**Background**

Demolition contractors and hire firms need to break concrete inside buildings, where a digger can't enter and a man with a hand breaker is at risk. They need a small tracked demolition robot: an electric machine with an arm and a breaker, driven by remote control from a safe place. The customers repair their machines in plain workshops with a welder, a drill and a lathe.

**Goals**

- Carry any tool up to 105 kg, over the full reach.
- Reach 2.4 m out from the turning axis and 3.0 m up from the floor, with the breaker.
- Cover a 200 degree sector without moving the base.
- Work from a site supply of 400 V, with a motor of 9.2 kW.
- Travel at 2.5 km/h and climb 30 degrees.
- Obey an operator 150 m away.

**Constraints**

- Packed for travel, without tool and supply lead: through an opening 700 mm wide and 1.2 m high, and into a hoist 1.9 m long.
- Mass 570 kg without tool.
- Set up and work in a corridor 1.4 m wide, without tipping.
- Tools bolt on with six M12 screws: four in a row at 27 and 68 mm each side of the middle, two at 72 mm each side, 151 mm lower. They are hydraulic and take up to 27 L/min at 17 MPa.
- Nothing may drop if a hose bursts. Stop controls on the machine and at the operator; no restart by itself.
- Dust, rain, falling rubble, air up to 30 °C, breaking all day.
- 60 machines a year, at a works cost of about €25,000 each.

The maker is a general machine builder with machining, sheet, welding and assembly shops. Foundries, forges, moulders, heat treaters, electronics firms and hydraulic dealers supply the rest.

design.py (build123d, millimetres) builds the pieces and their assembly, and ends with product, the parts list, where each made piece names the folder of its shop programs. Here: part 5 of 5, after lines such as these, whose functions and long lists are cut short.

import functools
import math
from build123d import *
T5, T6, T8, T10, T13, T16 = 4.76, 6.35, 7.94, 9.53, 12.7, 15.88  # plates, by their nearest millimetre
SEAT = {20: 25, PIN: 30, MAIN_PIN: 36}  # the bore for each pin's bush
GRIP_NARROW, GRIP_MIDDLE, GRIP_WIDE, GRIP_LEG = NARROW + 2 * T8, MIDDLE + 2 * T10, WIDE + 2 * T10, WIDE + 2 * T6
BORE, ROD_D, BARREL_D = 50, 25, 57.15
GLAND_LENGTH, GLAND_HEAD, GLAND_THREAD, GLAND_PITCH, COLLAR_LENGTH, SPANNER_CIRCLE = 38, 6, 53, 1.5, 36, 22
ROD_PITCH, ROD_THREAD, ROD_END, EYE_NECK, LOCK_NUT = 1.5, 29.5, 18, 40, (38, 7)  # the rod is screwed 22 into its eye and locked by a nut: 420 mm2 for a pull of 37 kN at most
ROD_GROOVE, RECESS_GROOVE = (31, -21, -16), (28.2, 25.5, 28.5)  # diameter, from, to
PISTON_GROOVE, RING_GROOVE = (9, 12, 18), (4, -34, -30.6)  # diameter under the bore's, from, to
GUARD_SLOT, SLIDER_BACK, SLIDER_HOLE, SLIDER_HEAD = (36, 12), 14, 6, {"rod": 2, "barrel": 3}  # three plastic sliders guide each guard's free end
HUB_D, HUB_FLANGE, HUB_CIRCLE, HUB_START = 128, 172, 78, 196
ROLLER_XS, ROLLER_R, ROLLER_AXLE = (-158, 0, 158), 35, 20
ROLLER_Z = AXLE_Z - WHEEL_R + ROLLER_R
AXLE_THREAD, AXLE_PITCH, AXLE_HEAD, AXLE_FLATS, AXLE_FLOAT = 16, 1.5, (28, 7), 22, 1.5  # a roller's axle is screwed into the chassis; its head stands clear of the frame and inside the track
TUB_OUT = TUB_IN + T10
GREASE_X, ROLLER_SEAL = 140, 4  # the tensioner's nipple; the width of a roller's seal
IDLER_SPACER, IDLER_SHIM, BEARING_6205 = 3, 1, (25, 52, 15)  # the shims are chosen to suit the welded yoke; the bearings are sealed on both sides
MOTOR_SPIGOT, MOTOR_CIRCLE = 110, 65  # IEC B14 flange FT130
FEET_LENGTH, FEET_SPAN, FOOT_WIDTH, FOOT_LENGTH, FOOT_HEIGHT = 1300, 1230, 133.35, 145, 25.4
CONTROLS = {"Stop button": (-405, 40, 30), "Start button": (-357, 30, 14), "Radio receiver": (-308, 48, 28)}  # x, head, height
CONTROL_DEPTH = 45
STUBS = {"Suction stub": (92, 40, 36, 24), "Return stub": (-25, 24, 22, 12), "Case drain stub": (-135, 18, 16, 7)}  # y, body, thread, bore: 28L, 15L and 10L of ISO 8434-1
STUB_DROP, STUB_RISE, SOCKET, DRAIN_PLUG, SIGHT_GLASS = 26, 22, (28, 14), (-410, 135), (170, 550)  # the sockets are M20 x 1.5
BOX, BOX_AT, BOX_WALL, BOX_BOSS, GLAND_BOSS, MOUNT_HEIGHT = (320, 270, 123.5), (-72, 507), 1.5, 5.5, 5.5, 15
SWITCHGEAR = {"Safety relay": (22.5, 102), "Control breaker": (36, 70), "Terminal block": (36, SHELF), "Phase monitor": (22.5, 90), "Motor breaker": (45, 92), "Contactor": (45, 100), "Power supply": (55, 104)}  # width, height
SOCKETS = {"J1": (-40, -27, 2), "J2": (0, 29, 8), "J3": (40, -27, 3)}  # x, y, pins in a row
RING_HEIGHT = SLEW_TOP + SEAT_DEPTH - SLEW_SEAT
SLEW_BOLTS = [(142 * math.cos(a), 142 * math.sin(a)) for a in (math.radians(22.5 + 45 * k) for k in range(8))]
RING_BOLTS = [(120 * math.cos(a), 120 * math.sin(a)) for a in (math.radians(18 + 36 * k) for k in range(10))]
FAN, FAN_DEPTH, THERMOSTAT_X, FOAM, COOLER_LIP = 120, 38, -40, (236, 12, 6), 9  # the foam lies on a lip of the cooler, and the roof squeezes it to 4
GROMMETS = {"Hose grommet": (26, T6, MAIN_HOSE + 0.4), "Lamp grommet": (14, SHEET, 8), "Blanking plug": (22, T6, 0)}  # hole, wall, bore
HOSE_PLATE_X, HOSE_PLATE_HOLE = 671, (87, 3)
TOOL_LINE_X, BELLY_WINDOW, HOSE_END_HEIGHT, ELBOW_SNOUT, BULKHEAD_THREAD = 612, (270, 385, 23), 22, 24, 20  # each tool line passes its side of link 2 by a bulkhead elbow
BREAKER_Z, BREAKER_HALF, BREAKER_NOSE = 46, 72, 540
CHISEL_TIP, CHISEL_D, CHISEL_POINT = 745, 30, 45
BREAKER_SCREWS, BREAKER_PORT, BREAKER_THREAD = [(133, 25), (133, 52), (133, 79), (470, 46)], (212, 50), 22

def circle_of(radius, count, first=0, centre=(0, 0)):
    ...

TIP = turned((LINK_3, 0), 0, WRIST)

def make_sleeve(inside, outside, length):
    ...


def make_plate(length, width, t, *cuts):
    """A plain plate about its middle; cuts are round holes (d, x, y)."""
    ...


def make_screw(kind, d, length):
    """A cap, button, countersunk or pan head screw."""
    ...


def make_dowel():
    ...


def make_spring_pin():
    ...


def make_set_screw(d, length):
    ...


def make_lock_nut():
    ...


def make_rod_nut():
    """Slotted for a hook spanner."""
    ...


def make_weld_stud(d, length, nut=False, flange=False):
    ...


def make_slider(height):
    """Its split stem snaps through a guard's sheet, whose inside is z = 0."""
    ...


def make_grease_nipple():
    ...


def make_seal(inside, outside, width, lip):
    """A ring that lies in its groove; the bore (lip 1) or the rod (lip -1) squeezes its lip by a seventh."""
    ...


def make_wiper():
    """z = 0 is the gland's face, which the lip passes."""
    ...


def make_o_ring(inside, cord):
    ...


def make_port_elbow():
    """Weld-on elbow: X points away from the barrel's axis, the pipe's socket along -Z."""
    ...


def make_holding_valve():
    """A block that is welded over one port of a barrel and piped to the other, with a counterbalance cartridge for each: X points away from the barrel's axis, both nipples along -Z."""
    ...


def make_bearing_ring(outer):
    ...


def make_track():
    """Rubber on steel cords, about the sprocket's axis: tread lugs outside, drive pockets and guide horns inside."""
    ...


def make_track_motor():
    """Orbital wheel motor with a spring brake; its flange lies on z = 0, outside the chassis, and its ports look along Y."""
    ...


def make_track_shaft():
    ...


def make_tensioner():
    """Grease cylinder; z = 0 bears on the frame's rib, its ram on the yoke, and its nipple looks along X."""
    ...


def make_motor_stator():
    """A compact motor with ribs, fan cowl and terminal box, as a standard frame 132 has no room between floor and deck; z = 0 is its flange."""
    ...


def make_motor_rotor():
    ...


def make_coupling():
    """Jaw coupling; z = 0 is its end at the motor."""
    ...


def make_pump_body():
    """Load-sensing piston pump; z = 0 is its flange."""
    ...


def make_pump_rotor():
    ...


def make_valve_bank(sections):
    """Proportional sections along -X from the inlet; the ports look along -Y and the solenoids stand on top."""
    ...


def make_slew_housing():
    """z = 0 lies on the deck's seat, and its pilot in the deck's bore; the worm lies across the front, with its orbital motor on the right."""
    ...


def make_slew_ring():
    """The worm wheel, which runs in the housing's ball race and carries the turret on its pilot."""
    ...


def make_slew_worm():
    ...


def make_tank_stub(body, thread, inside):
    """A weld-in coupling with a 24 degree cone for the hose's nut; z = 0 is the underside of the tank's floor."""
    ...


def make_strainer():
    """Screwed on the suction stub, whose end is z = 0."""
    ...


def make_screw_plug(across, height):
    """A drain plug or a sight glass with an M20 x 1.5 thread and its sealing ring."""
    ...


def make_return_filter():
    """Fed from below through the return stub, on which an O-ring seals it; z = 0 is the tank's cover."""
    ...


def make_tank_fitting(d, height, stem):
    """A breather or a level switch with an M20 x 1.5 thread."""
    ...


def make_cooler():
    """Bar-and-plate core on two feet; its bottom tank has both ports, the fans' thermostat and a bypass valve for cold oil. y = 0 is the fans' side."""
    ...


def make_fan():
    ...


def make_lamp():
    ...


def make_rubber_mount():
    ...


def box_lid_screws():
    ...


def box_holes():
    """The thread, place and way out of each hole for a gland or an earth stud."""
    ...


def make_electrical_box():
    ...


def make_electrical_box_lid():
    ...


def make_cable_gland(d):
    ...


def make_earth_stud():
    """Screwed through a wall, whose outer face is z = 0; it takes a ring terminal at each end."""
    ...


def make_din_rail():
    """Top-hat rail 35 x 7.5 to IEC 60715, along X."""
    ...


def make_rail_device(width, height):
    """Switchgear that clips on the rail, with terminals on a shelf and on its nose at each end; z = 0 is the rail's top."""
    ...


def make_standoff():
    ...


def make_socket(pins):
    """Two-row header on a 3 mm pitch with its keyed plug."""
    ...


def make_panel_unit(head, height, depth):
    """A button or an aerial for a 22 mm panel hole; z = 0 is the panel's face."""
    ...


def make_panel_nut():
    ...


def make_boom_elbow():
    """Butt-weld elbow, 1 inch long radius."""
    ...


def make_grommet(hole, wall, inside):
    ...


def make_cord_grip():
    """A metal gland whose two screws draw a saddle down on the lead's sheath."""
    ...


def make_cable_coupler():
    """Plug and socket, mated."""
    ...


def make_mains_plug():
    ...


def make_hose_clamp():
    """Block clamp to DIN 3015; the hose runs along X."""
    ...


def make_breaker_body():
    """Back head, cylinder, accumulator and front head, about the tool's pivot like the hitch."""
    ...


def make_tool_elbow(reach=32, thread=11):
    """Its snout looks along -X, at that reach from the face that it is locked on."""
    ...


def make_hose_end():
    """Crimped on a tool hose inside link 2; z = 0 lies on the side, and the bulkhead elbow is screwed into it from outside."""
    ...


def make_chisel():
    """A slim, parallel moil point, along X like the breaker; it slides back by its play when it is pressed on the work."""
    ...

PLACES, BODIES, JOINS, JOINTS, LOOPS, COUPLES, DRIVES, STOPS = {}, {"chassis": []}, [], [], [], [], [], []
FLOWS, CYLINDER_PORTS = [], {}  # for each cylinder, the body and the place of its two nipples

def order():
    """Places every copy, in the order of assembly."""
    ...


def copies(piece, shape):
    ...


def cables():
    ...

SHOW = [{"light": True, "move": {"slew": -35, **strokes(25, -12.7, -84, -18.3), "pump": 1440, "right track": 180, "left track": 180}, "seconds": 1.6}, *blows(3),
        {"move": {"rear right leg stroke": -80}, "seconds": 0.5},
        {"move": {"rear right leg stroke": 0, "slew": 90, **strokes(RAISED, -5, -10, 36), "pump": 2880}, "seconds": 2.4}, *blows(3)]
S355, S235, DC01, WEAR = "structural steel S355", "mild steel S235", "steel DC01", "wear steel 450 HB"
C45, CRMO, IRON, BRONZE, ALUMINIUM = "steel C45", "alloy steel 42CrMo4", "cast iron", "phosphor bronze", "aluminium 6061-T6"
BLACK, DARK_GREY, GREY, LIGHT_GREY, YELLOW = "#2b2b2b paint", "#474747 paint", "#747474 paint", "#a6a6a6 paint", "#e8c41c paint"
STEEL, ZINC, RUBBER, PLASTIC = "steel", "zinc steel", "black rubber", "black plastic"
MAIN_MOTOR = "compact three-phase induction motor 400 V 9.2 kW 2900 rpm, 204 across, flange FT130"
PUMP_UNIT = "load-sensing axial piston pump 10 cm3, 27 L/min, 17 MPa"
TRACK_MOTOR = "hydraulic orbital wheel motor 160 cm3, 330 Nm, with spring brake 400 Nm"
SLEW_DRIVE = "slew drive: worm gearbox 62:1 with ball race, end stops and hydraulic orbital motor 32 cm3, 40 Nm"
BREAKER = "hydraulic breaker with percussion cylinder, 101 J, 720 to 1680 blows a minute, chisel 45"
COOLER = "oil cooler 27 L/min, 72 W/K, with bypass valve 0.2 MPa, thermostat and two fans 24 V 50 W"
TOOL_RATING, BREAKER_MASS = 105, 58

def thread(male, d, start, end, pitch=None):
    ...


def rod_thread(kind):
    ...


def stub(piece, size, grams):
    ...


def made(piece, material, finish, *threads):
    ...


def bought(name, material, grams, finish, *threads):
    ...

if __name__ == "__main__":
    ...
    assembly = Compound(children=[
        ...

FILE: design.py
        *copies("Countersunk screw M8x25, thread lock", make_screw("countersunk", 8, 25)),  # Countersunk screw M8x25, thread lock
        *copies("Countersunk screw M8x55, thread lock", make_screw("countersunk", 8, 55)),  # Countersunk screw M8x55, thread lock
        *copies("Countersunk screw M8x80, thread lock", make_screw("countersunk", 8, 80)),  # Countersunk screw M8x80, thread lock
        *copies("Button screw M6x8, thread lock", make_screw("button", 6, 8)),  # Button screw M6x8, thread lock
        *copies("Button screw M6x12, thread lock", make_screw("button", 6, 12)),  # Button screw M6x12, thread lock
        *copies("Button screw M6x16, thread lock", make_screw("button", 6, 16)),  # Button screw M6x16, thread lock
        *copies("Button screw M4x6", make_screw("button", 4, 6)),  # Button screw M4x6
        *copies("Pan screw M3x6", make_screw("pan", 3, 6)),  # Pan screw M3x6
        *copies("Set screw M8x10, thread lock", make_set_screw(8, 10)),  # Set screw M8x10, thread lock
        *copies("Lock nut M10", make_lock_nut()),  # Lock nut M10
        *copies("Dowel", make_dowel()),  # Dowel
        *copies("Spring pin", make_spring_pin()),  # Spring pin
        *copies("Rod lock nut", make_rod_nut()),  # Rod lock nut
        *copies("Idler shim", make_sleeve(BEARING_6205[0] + 0.1, 35, IDLER_SHIM)),  # Idler shim
        *copies("Standoff", make_standoff()),  # Standoff
        *copies("Bearing outer ring", make_bearing_ring(outer=True)),  # Bearing outer ring
        *copies("Bearing inner ring", make_bearing_ring(outer=False)),  # Bearing inner ring
        *copies("Gland O-ring 50", make_o_ring(BORE - RING_GROOVE[0], 2.5)),  # Gland O-ring 50
        *copies("Piston O-ring", make_o_ring(ROD_D, 2)),  # Piston O-ring
        *copies("Filter O-ring", make_o_ring(23, 2.5)),  # Filter O-ring
        *copies("Roller seal", make_seal(ROLLER_AXLE, SEAT[ROLLER_AXLE] + 0.6, ROLLER_SEAL, -1)),  # Roller seal
        *copies("Earth stud", make_earth_stud()),  # Earth stud
        *copies("Welded earth stud", make_weld_stud(6, 14, nut=True)),  # Welded earth stud
        *copies("Blanking plug", make_grommet(*GROMMETS["Blanking plug"])),  # Blanking plug
        *copies("Weld stud", make_weld_stud(10, 25)),  # Weld stud
        *copies("Mount stud", make_weld_stud(6, 6, flange=True)),  # Mount stud
        *copies("Weld socket", make_sleeve(20, *SOCKET)),  # Weld socket
        *copies("Grease nipple", make_grease_nipple()),  # Grease nipple
        *copies("Piston seal 50", make_seal(BORE - PISTON_GROOVE[0], BORE, 6, 1)),  # Piston seal 50
        *copies("Rod seal", make_seal(ROD_D, ROD_GROOVE[0], 5, -1)),  # Rod seal
        *copies("Wiper", make_wiper()),  # Wiper
        *copies("Port elbow 50", make_port_elbow()),  # Port elbow 50
        *copies("Holding valve", make_holding_valve()),  # Holding valve
        *copies("Rod guard slider", make_slider(SLIDER_HEAD["rod"])),  # Rod guard slider
        *copies("Barrel guard slider", make_slider(SLIDER_HEAD["barrel"])),  # Barrel guard slider
        *copies("Track", make_track()),  # Track
        *copies("Track motor", make_track_motor()),  # Track motor
        *copies("Track motor shaft", make_track_shaft()),  # Track motor shaft
        *copies("Tensioner", make_tensioner()),  # Tensioner
        *copies("Motor stator", make_motor_stator()),  # Motor stator
        *copies("Motor rotor", make_motor_rotor()),  # Motor rotor
        *copies("Coupling", make_coupling()),  # Coupling
        *copies("Pump body", make_pump_body()),  # Pump body
        *copies("Pump rotor", make_pump_rotor()),  # Pump rotor
        *copies("Chassis valve bank", make_valve_bank(7)),  # Chassis valve bank
        *copies("Arm valve bank", make_valve_bank(5)),  # Arm valve bank
        *copies("Slew housing", make_slew_housing()),  # Slew housing
        *copies("Slew ring", make_slew_ring()),  # Slew ring
        *copies("Slew worm", make_slew_worm()),  # Slew worm
        *copies("Suction stub", make_tank_stub(*STUBS["Suction stub"][1:])),  # Suction stub
        *copies("Return stub", make_tank_stub(*STUBS["Return stub"][1:])),  # Return stub
        *copies("Case drain stub", make_tank_stub(*STUBS["Case drain stub"][1:])),  # Case drain stub
        *copies("Suction strainer", make_strainer()),  # Suction strainer
        *copies("Drain plug", make_screw_plug(19, 8)),  # Drain plug
        *copies("Sight glass", make_screw_plug(24, 8)),  # Sight glass
        *copies("Return filter", make_return_filter()),  # Return filter
        *copies("Breather", make_tank_fitting(46, 52, 14)),  # Breather
        *copies("Level switch", make_tank_fitting(24, 28, 100)),  # Level switch
        *copies("Oil cooler", make_cooler()),  # Oil cooler
        *copies("Cooler fan", make_fan()),  # Cooler fan
        *copies("Cooler seal", make_plate(*FOAM)),  # Cooler seal
        *copies("Lamp", make_lamp()),  # Lamp
        *copies("Rubber mount", make_rubber_mount()),  # Rubber mount
        *copies("Electrical box", make_electrical_box()),  # Electrical box
        *copies("Electrical box lid", make_electrical_box_lid()),  # Electrical box lid
        *copies("Cable gland M20", make_cable_gland(20)),  # Cable gland M20
        *copies("Cable gland M16", make_cable_gland(16)),  # Cable gland M16
        *copies("Cable gland M12", make_cable_gland(12)),  # Cable gland M12
        *copies("DIN rail", make_din_rail()),  # DIN rail
        *copies("Motor breaker", make_rail_device(*SWITCHGEAR["Motor breaker"])),  # Motor breaker
        *copies("Terminal block", make_rail_device(*SWITCHGEAR["Terminal block"])),  # Terminal block
        *copies("Control breaker", make_rail_device(*SWITCHGEAR["Control breaker"])),  # Control breaker
        *copies("Contactor", make_rail_device(*SWITCHGEAR["Contactor"])),  # Contactor
        *copies("Phase monitor", make_rail_device(*SWITCHGEAR["Phase monitor"])),  # Phase monitor
        *copies("Safety relay", make_rail_device(*SWITCHGEAR["Safety relay"])),  # Safety relay
        *copies("Power supply", make_rail_device(*SWITCHGEAR["Power supply"])),  # Power supply

        *copies("Socket J1", make_socket(SOCKETS["J1"][2])),  # Socket J1
        *copies("Socket J2", make_socket(SOCKETS["J2"][2])),  # Socket J2
        *copies("Socket J3", make_socket(SOCKETS["J3"][2])),  # Socket J3
        *copies("Stop button", make_panel_unit(*CONTROLS["Stop button"][1:], CONTROL_DEPTH)),  # Stop button
        *copies("Start button", make_panel_unit(*CONTROLS["Start button"][1:], CONTROL_DEPTH)),  # Start button
        *copies("Radio receiver", make_panel_unit(*CONTROLS["Radio receiver"][1:], CONTROL_DEPTH)),  # Radio receiver
        *copies("Panel nut", make_panel_nut()),  # Panel nut
        *copies("Boom elbow", make_boom_elbow()),  # Boom elbow
        *copies("Hose grommet", make_grommet(*GROMMETS["Hose grommet"])),  # Hose grommet
        *copies("Lamp grommet", make_grommet(*GROMMETS["Lamp grommet"])),  # Lamp grommet
        *copies("Cord grip", make_cord_grip()),  # Cord grip
        *copies("Cable coupler", make_cable_coupler()),  # Cable coupler
        *copies("Mains plug", make_mains_plug()),  # Mains plug
        *copies("Hose clamp", make_hose_clamp()),  # Hose clamp
        *copies("Breaker body", make_breaker_body()),  # Breaker body
        *copies("Chisel", make_chisel()),  # Chisel
        *copies("Tool elbow", make_tool_elbow()),  # Tool elbow
        *copies("Bulkhead elbow", make_tool_elbow(HOSE_PLATE_HOLE[0] - GRIP_NARROW / 2, BULKHEAD_THREAD)),  # Bulkhead elbow
        *copies("Hose end", make_hose_end()),  # Hose end
    ])

    MADE = {
        "Chassis floor": (S355, GREY),
        "Belly plate": (S355, GREY),
        "Chassis side": (S355, GREY, *(thread(False, AXLE_THREAD, (x, ROLLER_Z, 0), (x, ROLLER_Z, T10), AXLE_PITCH) for x in ROLLER_XS)),
        "Chassis end": (S355, GREY),
        "Motor bulkhead": (S355, GREY),
        "Deck beam": (S355, GREY),
        "Deck rail": (S355, GREY),
        "Deck pad": (S355, GREY),
        "Track frame top": (S355, LIGHT_GREY),
        "Track frame rib": (S355, LIGHT_GREY),
        "Track frame end": (S355, LIGHT_GREY),
        "Track frame side": (S355, LIGHT_GREY),
        "Sprocket hub": (C45, DARK_GREY),
        "Sprocket": (WEAR, DARK_GREY),
        "Hub cap": (S355, GREY),
        "Deep hub cap": (S355, GREY),
        "Yoke back": (S355, GREY),
        "Yoke arm": (S355, GREY),
        "Idler hub": (S355, DARK_GREY),
        "Idler disc": (S355, DARK_GREY),
        "Idler sleeve": (S355, ZINC),
        "Idler spacer": (S355, ZINC),
        "Idler axle": (CRMO, STEEL),
        "Roller": (CRMO, DARK_GREY),
        "Roller axle": (CRMO, "blackened steel", thread(True, AXLE_THREAD, (0, 0, -2), (0, 0, -11), AXLE_PITCH)),
        "Bracket flange": (S355, GREY),
        "Bracket neck": (S355, GREY),
        "Bracket gusset": (S355, GREY),
        "Bracket wing": (S355, GREY),
        "Bracket inner cheek": (S355, GREY),
        "Bracket outer cheek": (S355, GREY),
        "Bracket top": (S355, GREY),
        "Bracket bottom": (S355, GREY),
        "Leg side": (S355, BLACK),
        "Leg doubler 25": (S355, BLACK),
        "Leg doubler 30": (S355, BLACK),
        "Leg back": (S355, BLACK),
        "Leg belly": (S355, BLACK),
        "Foot": (S355, YELLOW),
        "Leg guard": (DC01, BLACK),
        "Guard stay": (S355, BLACK),
        "Bell housing": (ALUMINIUM, "aluminium"),
        "Deck": (S355, DARK_GREY),
        "Deck side": (S355, DARK_GREY),
        "Deck bridge": (S355, GREY),
        "Deck cover": (DC01, BLACK),
        "Deck cover side": (DC01, BLACK),
        "Deck cover edge": (S235, BLACK),
        "Tank shell": (S235, GREY),
        "Tank back": (S235, GREY),
        "Tank floor": (S235, GREY),
        "Tank baffle": (S235, STEEL),
        "Tank lid": (S235, GREY),
        "Tank cover": (S235, GREY),
        "Tank gasket": ("rubber NBR", RUBBER),
        "Panel": (S235, ZINC),
        "Driver board": ("FR4", "green"),
        "Housing lid": (DC01, BLACK),
        "Housing roof": (DC01, BLACK),
        "Housing back": (DC01, BLACK),
        "Lid ledge": (S355, BLACK),
        "Back ledge": (S355, BLACK),
        "Boom plate": (S355, BLACK),
        "Housing side": (DC01, BLACK),
        "Housing control side": (DC01, BLACK),
        "Housing edge": (S235, BLACK),
        "Recess": (DC01, BLACK),
        "Boom socket": (S355, BLACK),
        "Boom": (S235, BLACK),
        "Turret disc": (S355, BLACK),
        "Turret cheek": (S355, BLACK),
        "Turret sill": (DC01, YELLOW),
        "Cover post": (S355, BLACK),
        "Turret wall": (DC01, YELLOW),
        "Turret rim": (S235, YELLOW),
        "Left turret roof": (DC01, YELLOW),
        "Right turret roof": (DC01, YELLOW),
        "Lamp hood": (DC01, YELLOW),
        "Link 1 side": (S355, BLACK),
        "Link 1 back": (S355, BLACK),
        "Link 1 belly": (S355, BLACK),
        "Elbow pad": (S355, BLACK),
        "Link 2 side": (S355, BLACK),
        "Tail doubler": (S355, BLACK),
        "Link 2 back": (S355, BLACK),
        "Link 2 belly": (S355, BLACK),
        "Hose plate": (S355, BLACK),
        "Link 3 side": (S355, BLACK),
        "Link 3 back": (S355, BLACK),
        "Link 3 belly": (S355, BLACK),
        "Left rocker": (S355, GREY),
        "Right rocker": (S355, GREY),
        "Tilt link": (S355, DARK_GREY),
        "Hitch cheek": (S355, GREY),
        "Hook stud": (S355, YELLOW),
        "Tool gusset": (S355, YELLOW),
        "Tool plate": (S355, YELLOW),
        "Cradle head": (S355, BLACK),
        "Cradle side": (S355, BLACK),
        "Wide boss": (S355, BLACK),
        "Leg boss": (S355, GREY),
        "Middle boss": (S355, BLACK),
        "Linkage boss": (S355, BLACK),
        "Hitch boss": (S355, BLACK),
        "Narrow eye": (S355, BLACK),
        "Wide eye": (S355, DARK_GREY),
        "Stepped eye": (S355, GREY),
        "Hitch eye": (S355, GREY),
        "Narrow rod eye": (S355, GREY, thread(False, ROD_D, (EYE_NECK, 0, 0), (ROD_END - 1, 0, 0), ROD_PITCH)),
        "Middle rod eye": (S355, GREY, thread(False, ROD_D, (EYE_NECK, 0, 0), (ROD_END - 1, 0, 0), ROD_PITCH)),
        "Short barrel": (S355, BLACK),
        "Tilt barrel": (S355, BLACK),
        "Long barrel 50": (S355, BLACK),
        "Short barrel pipe": (S235, BLACK),
        "Tilt barrel pipe": (S235, BLACK),
        "Long barrel pipe": (S235, BLACK),
        "Cylinder cap 50": (S355, BLACK),
        "Necked cap 50": (S355, BLACK),
        "Barrel collar 50": (S355, BLACK, thread(False, GLAND_THREAD, (0, 0, -GLAND_HEAD), (0, 0, -GLAND_HEAD - 15), GLAND_PITCH)),
        "Gland 50": (IRON, BLACK, thread(True, GLAND_THREAD, (0, 0, -GLAND_HEAD - 3), (0, 0, -20), GLAND_PITCH)),
        "Piston 50": (IRON, STEEL),
        "Shoulder rod": (S355, "chrome", rod_thread("shoulder")),
        "Elbow rod": (S355, "chrome", rod_thread("elbow")),
        "Wrist rod": (S355, "chrome", rod_thread("wrist")),
        "Tilt rod": (S355, "chrome", rod_thread("tilt")),
        "Leg rod": (S355, "chrome", rod_thread("leg")),
        "Shoulder stop tube": (S355, STEEL),
        "Elbow stop tube": (S355, STEEL),
        "Short stop tube": (S355, STEEL),
        "Leg stop tube": (S355, STEEL),
        "Elbow barrel guard": (DC01, BLACK),
        "Elbow rod guard": (DC01, GREY),
        "Wrist barrel guard": (DC01, BLACK),
        "Wrist rod guard": (DC01, GREY),
        "Tilt barrel guard": (DC01, BLACK),
        "Tilt rod guard": (DC01, GREY),
        "Guard seat": (S355, BLACK),
        "Bush 20": (BRONZE, "bronze"),
        "Bush 25": (BRONZE, "bronze"),
        "Bush 30": (BRONZE, "bronze"),
        "Main pin shoulder": (CRMO, GREY),
        "Main pin arm": (CRMO, GREY),
        "Main pin leg": (CRMO, GREY),
        "Pin narrow": (CRMO, GREY),
        "Pin middle": (CRMO, GREY),
        "Pin wide": (CRMO, GREY),
        "Pin leg": (CRMO, GREY),
        "Rocker pin": (CRMO, GREY),
        "Shouldered pin": (CRMO, GREY),
        "Hitch pin": (CRMO, YELLOW),
        "Main pin cap": (S355, GREY),
        "Pin cap": (S355, GREY),
        "Hitch pin cap": (S355, YELLOW),
    }
    BOUGHT = {
        "Cap screw M12x25, thread lock": {"bought": "ISO4762 M12x25"},
        "Cap screw M12x30, thread lock": {"bought": "ISO4762 M12x30"},
        "Hexagon screw M12x25, thread lock": {"bought": "ISO4017 M12x25"},
        "Hexagon screw M10x25, thread lock": {"bought": "ISO4017 M10x25"},
        "Cap screw M10x25, thread lock": {"bought": "ISO4762 M10x25"},
        "Cap screw M8x25, thread lock": {"bought": "ISO4762 M8x25"},
        "Cap screw M8x110, thread lock": {"bought": "ISO4762 M8x110"},
        "Cap screw M6x40, thread lock": {"bought": "ISO4762 M6x40"},
        "Countersunk screw M8x20, thread lock": {"bought": "ISO10642 M8x20"},
        "Countersunk screw M8x25, thread lock": {"bought": "ISO10642 M8x25"},
        "Countersunk screw M8x55, thread lock": {"bought": "ISO10642 M8x55"},
        "Countersunk screw M8x80, thread lock": {"bought": "ISO10642 M8x80"},
        "Button screw M6x8, thread lock": {"bought": "ISO7380 M6x8"},
        "Button screw M6x12, thread lock": {"bought": "ISO7380 M6x12"},
        "Button screw M6x16, thread lock": {"bought": "ISO7380 M6x16"},
        "Button screw M4x6": {"bought": "ISO7380 M4x6"},
        "Pan screw M3x6": {"bought": "ISO7045 M3x6"},
        "Set screw M8x10, thread lock": {"bought": "ISO4026 M8x10"},
        "Lock nut M10": {"bought": "ISO7040 M10"},
        "Dowel": {"bought": "ISO2338 6x12"},
        "Spring pin": bought("slotted spring pin 5 x 40, ISO 8752", "spring steel", 4, "blackened steel"),
        "Rod lock nut": bought("lock nut KM5, M25 x 1.5, DIN 981", C45, 25, ZINC, thread(False, ROD_D, (0, 0, 0), (0, 0, LOCK_NUT[1]), ROD_PITCH)),
        "Idler shim": bought("shim ring 25 x 35 x 1, DIN 988", DC01, 4, ZINC),
        "Standoff": {"bought": "STANDOFF M3x10"},
        "Bearing outer ring": {"bought": "BEARING 6205"},
        "Bearing inner ring": {"bought": "BEARING 6205"},
        "Gland O-ring 50": {"bought": "ORING 46x2.5", "material": "rubber NBR"},
        "Piston O-ring": {"bought": "ORING 25x2", "material": "rubber NBR"},
        "Filter O-ring": {"bought": "ORING 23x2.5", "material": "rubber NBR"},
        "Roller seal": bought("grease seal 20 x 25 x 4, rubber cased", "rubber NBR", 1, RUBBER),
        "Earth stud": bought("earth stud M6 with toothed washers and nuts", "brass C360", 12, "brass", thread(True, 6, (0, 0, 0), (0, 0, -14))),
        "Welded earth stud": bought("welded earth stud M6 with toothed washer and nut", S235, 7, ZINC),
        "Blanking plug": bought("blanking plug for a hole of 22", "rubber EPDM", 5, "light grey plastic"),
        "Weld stud": bought("weld stud M10x25, ISO 13918", S235, 15, STEEL, thread(True, 10, (0, 0, -3), (0, 0, -25))),
        "Mount stud": bought("weld stud M6x6, ISO 13918", S235, 1.5, STEEL, thread(True, 6, (0, 0, -1), (0, 0, -6))),
        "Weld socket": bought("weld socket M20 x 1.5", S235, 33, BLACK, thread(False, 20, (0, 0, 0), (0, 0, SOCKET[1]), 1.5)),
        "Grease nipple": bought("flush grease nipple M8, DIN 3405", S235, 3, ZINC, thread(True, 8, (0, 0, 0), (0, 0, -6))),
        "Piston seal 50": bought("compact piston seal 50 x 41 x 6", "rubber NBR", 4, RUBBER),
        "Rod seal": bought("rod seal 25 x 31 x 5", "rubber NBR", 2, RUBBER),
        "Wiper": bought("rod wiper 25 x 33 x 5, ISO 6195 type A", "rubber NBR", 2, RUBBER),
        "Port elbow 50": bought("weld-on elbow for a pipe of 8 and a barrel of 57", S235, 30, BLACK),
        "Holding valve": bought("weld-on double counterbalance valve 30 L/min, set to 25 MPa, on the push side of the legs to 30 MPa, nipples 6L", S355, 480, BLACK),
        "Rod guard slider": bought("snap-in glide 10 x 2 for a hole of 6", "acetal (POM)", 0.2, PLASTIC),
        "Barrel guard slider": bought("snap-in glide 10 x 3 for a hole of 6", "acetal (POM)", 0.3, PLASTIC),
        "Track": bought("rubber track 110 x 71 x 27 with steel cords", "rubber NR", 7500, RUBBER),
        "Track motor": bought(TRACK_MOTOR, IRON, 6500, DARK_GREY),
        "Track motor shaft": bought(TRACK_MOTOR, CRMO, 1900, STEEL, thread(False, 8, (0, 0, HUB_START - TUB_OUT + 66), (0, 0, HUB_START - TUB_OUT + 44))),
        "Tensioner": bought("track grease cylinder, 30 bore", S355, 700, DARK_GREY),
        "Motor stator": bought(MAIN_MOTOR, ALUMINIUM, 36000, DARK_GREY, *(thread(False, 8, (x, y, 0), (x, y, 18)) for x, y in circle_of(MOTOR_CIRCLE, 4, 45))),
        "Motor rotor": bought(MAIN_MOTOR, C45, 12000, STEEL),
        "Coupling": bought("jaw coupling, size 24, bores 28 and 19.05 with keyways", S355, 1100, STEEL, thread(False, 8, (28, 0, 22), (17.3, 0, 22))),
        "Pump body": bought(PUMP_UNIT, IRON, 8500, BLACK),
        "Pump rotor": bought(PUMP_UNIT, CRMO, 1700, STEEL),
        "Chassis valve bank": bought("proportional valve bank, 7 sections with main relief, motor brake valves and pressure sensor, 24 V 0.7 A coils", IRON, 8500, STEEL),
        "Arm valve bank": bought("proportional valve bank, 5 sections with pressure sensor, 24 V 0.7 A coils", IRON, 6800, STEEL),
        "Slew housing": bought(SLEW_DRIVE, IRON, 13000, DARK_GREY, *(thread(False, 12, (x, y, 0), (x, y, 24)) for x, y in SLEW_BOLTS)),
        "Slew ring": bought(SLEW_DRIVE, CRMO, 24000, DARK_GREY, *(thread(False, 12, (x, y, RING_HEIGHT), (x, y, RING_HEIGHT - 24)) for x, y in RING_BOLTS)),
        "Slew worm": bought(SLEW_DRIVE, CRMO, 1900, STEEL),
        "Suction stub": stub("Suction stub", "28L", 280),
        "Return stub": stub("Return stub", "15L", 130),
        "Case drain stub": stub("Case drain stub", "10L", 85),
        "Suction strainer": bought("suction strainer 125 um, 40 L/min, M40 x 1.5", "stainless steel 304", 180, STEEL, thread(False, 40, (0, 0, -12), (0, 0, 1), 1.5)),
        "Drain plug": bought("magnetic drain plug M20 x 1.5 with sealing ring", S235, 50, ZINC, thread(True, 20, (0, 0, 0), (0, 0, -11), 1.5)),
        "Sight glass": bought("oil sight glass M20 x 1.5 with sealing ring", ALUMINIUM, 18, "aluminium", thread(True, 20, (0, 0, 0), (0, 0, -11), 1.5)),
        "Return filter": bought("tank-top return filter, 10 um, 40 L/min", ALUMINIUM, 700, "aluminium"),
        "Breather": bought("filler and breather M20 x 1.5", "PA6-GF30", 70, PLASTIC, thread(True, 20, (0, 0, 0), (0, 0, -10), 1.5)),
        "Level switch": bought("oil level and temperature switch M20 x 1.5, 24 V", "brass C360", 150, "brass", thread(True, 20, (0, 0, 0), (0, 0, -10), 1.5)),
        "Oil cooler": bought(COOLER, ALUMINIUM, 3400, "aluminium"),
        "Cooler fan": bought(COOLER, "PBT-GF30", 400, PLASTIC),
        "Cooler seal": bought("self-adhesive EPDM foam strip 12 x 6", "foam", 3, RUBBER),
        "Lamp": bought("LED work lamp 24 V 10 W", ALUMINIUM, 100, "white plastic", thread(False, 6, (0, 0, 0), (0, 0, 12))),
        "Rubber mount": bought("rubber mount 25 x 15, two M6 sockets", "rubber NR", 25, RUBBER, thread(False, 6, (0, 0, 1), (0, 0, 6.5)), thread(False, 6, (0, 0, MOUNT_HEIGHT), (0, 0, MOUNT_HEIGHT - 6.5))),
        "Electrical box": bought("steel enclosure 320 x 270 x 125, IP66, with tapped gland bosses", DC01, 2900, LIGHT_GREY, *(thread(False, 6, (x, y, BOX[2]), (x, y, BOX[2] - 12)) for x, y in box_lid_screws()),
                                 *(thread(False, d, at, at - way * GLAND_BOSS, 1.5 if d > 6 else 1) for d, at, way in box_holes())),
        "Electrical box lid": bought("enclosure lid 320 x 270 with foam seal", DC01, 1020, LIGHT_GREY),
        "Cable gland M20": bought("cable gland M20 x 1.5", "PA6", 8, PLASTIC, thread(True, 20, (0, 0, 0), (0, 0, -6), 1.5)),
        "Cable gland M16": bought("cable gland M16 x 1.5", "PA6", 5, PLASTIC, thread(True, 16, (0, 0, 0), (0, 0, -6), 1.5)),
        "Cable gland M12": bought("cable gland M12 x 1.5", "PA6", 3, PLASTIC, thread(True, 12, (0, 0, 0), (0, 0, -6), 1.5)),
        "DIN rail": bought("top-hat rail 35 x 7.5, IEC 60715", DC01, 95, ZINC),
        "Motor breaker": bought("motor circuit breaker 400 V, 18 to 25 A", "PA6-GF30 V0", 330, "light grey plastic"),
        "Terminal block": bought("terminal block, three poles and earth 4 mm2", "PA6-GF30 V0", 120, "light grey plastic"),
        "Control breaker": bought("miniature circuit breaker 400 V 2 A, three poles in two modules", "PA6-GF30 V0", 180, "light grey plastic"),
        "Contactor": bought("contactor 400 V 25 A with mirror contact, coil 24 V with suppressor", "PA6-GF30 V0", 480, "light grey plastic"),
        "Phase monitor": bought("phase sequence relay 400 V", "PA6-GF30 V0", 120, "light grey plastic"),
        "Safety relay": bought("two-channel stop relay 24 V, three contacts of 6 A, with monitored start and feedback loop", "PA6-GF30 V0", 190, "light grey plastic"),
        "Power supply": bought("rail power supply 400 V to 24 V 15 A", ALUMINIUM, 850, "aluminium"),
        "Socket J1": bought("Micro-Fit header with plug, 4 poles 5 A", "PA6-GF30 V0", 2, PLASTIC),
        "Socket J2": bought("Micro-Fit header with plug, 16 poles 5 A", "PA6-GF30 V0", 8, PLASTIC),
        "Socket J3": bought("Micro-Fit header with plug, 6 poles 5 A", "PA6-GF30 V0", 3, PLASTIC),
        "Stop button": bought("emergency stop button 22 mm, two contacts", "PA6-GF30 V0", 50, "red plastic", thread(True, 22, (0, 0, 0), (0, 0, -14), 1)),
        "Start button": bought("start and reset push button 22 mm, 24 V, IP67", "PA6-GF30 V0", 30, "green plastic", thread(True, 22, (0, 0, 0), (0, 0, -14), 1)),
        "Radio receiver": bought("radio receiver with aerial, CAN and stop contacts, 24 V, 200 m, in a set with its belt transmitter", "PA6-GF30 V0", 70, PLASTIC, thread(True, 22, (0, 0, 0), (0, 0, -14), 1)),
        "Panel nut": bought("ring nut M22 x 1", "PA6-GF30 V0", 3, PLASTIC, thread(False, 22, (0, 0, 0), (0, 0, 6), 1)),
        "Boom elbow": bought("butt-weld elbow 33.4, long radius", S235, 150, BLACK),
        "Hose grommet": bought("grommet for a hole of 26", "rubber EPDM", 2, RUBBER),
        "Lamp grommet": bought("grommet for a hole of 14", "rubber EPDM", 1, RUBBER),
        "Cord grip": bought("cable gland M20 x 1.5 with strain relief clamp, for a cable of 14", "brass C360", 70, "blackened steel", thread(True, 20, (0, 0, 0), (0, 0, -10), 1.5)),
        "Cable coupler": bought("inline cable coupler 400 V 32 A, five poles, IP67", "PA6", 260, "#e8c41c plastic"),
        "Mains plug": bought("mains plug 400 V 32 A, five poles", "PA6", 110, "#e8c41c plastic"),
        "Hose clamp": bought("hose clamp 20, DIN 3015", "PP", 32, PLASTIC),
        "Breaker body": bought(BREAKER, CRMO, 44000, BLACK, *(thread(False, d, (x, y, side * BREAKER_HALF), (x, y, side * (BREAKER_HALF - depth)), pitch) for side in (-1, 1)
                               for d, depth, pitch, (x, y) in [(BREAKER_THREAD, 14, 1.5, BREAKER_PORT), *((12, 22, None, at) for at in BREAKER_SCREWS)])),
        "Chisel": bought(BREAKER, CRMO, 2900, GREY),
        "Tool elbow": bought("hose elbow M22 x 1.5 with quick coupler", S235, 220, BLACK, thread(True, BREAKER_THREAD, (0, 0, 0), (0, 0, -11), 1.5)),
        "Bulkhead elbow": bought("adjustable bulkhead elbow M22 x 1.5 with lock nut", S235, 230, BLACK, thread(True, BREAKER_THREAD, (0, 0, -2), (0, 0, -BULKHEAD_THREAD), 1.5)),
        "Hose end": bought("crimped hose end, 90 degrees, with swivel nut M22 x 1.5", S235, 100, ZINC, thread(False, BREAKER_THREAD, (0, 0, 0), (0, 0, -14), 1.5)),
    }
    product = {
        "name": "Tracked remote demolition robot",
        "yearly": 60,
        "pieces": {**{piece: made(piece, *words) for piece, words in MADE.items()}, **BOUGHT},
        "bodies": BODIES,
        "joins": JOINS,
        "joints": JOINTS,
        "loops": LOOPS,
        "couples": COUPLES,
        "stops": STOPS,
        "drives": DRIVES,
        # The arm is rated for a tool of 105 kg; the breaker is part of that, and the rest hangs on the chisel's tip
        "tools": [{"on": "Chisel-1", "at": [TIP[0] + CHISEL_TIP, 0, TIP[1] + BREAKER_Z], "payload_kg": TOOL_RATING - BREAKER_MASS}],
        # 400 V, three phases, 25 A: plug (which isolates the machine), coupler, terminal block, motor breaker, two contactors in series, motor (18 A).
        # Earth: from the terminal block to the motor in its cable, to the panel by the rail, to the box's studs, and by straps to the tank, which is bolted bare to the deck, and to the plate under the boom.
        # 400 V, 1 A: terminal block, control breaker, phase monitor, power supply.
        # 24 V, 15 A: power supply, safety relay, and on to the receiver, which stays live; and by the fan supply to the cooler's thermostat and its two fans (2.1 A each).
        # Stop button, receiver and phase monitor open the relay, which drops both contactors and both drivers. It closes again only when the start button is pressed and let go,
        # and only if the mirror contacts of both contactors have dropped. The tank's level and temperature switch lies in the same loop, so it stops the pump until the next start.
        # Chassis driver, 24 V from the relay, fused at 5 A: J2 to the 14 coils of the chassis bank (0.7 A each), J3 to that bank's pressure sensor.
        # Arm driver, 24 V from the relay, fused at 5 A: J2 by the trunk to the 10 coils of the arm bank and, from its plug rail, to the two lamps; J3 to that bank's pressure sensor.
        # CAN runs from the receiver to both J1, in the cables of their supply.
        # The track brakes are opened by the oil's pressure; the operator steers by sight, so no axis has an encoder.
        "cables": cables(),
        "order": order(),
        "show": SHOW,
        "spec": {"grams": 664000,
                 "size": [None, FEET_SPAN, 1200], "volts": 400, "watts": 9200, "use": "construction site, outdoor", "flows": FLOWS},
    }
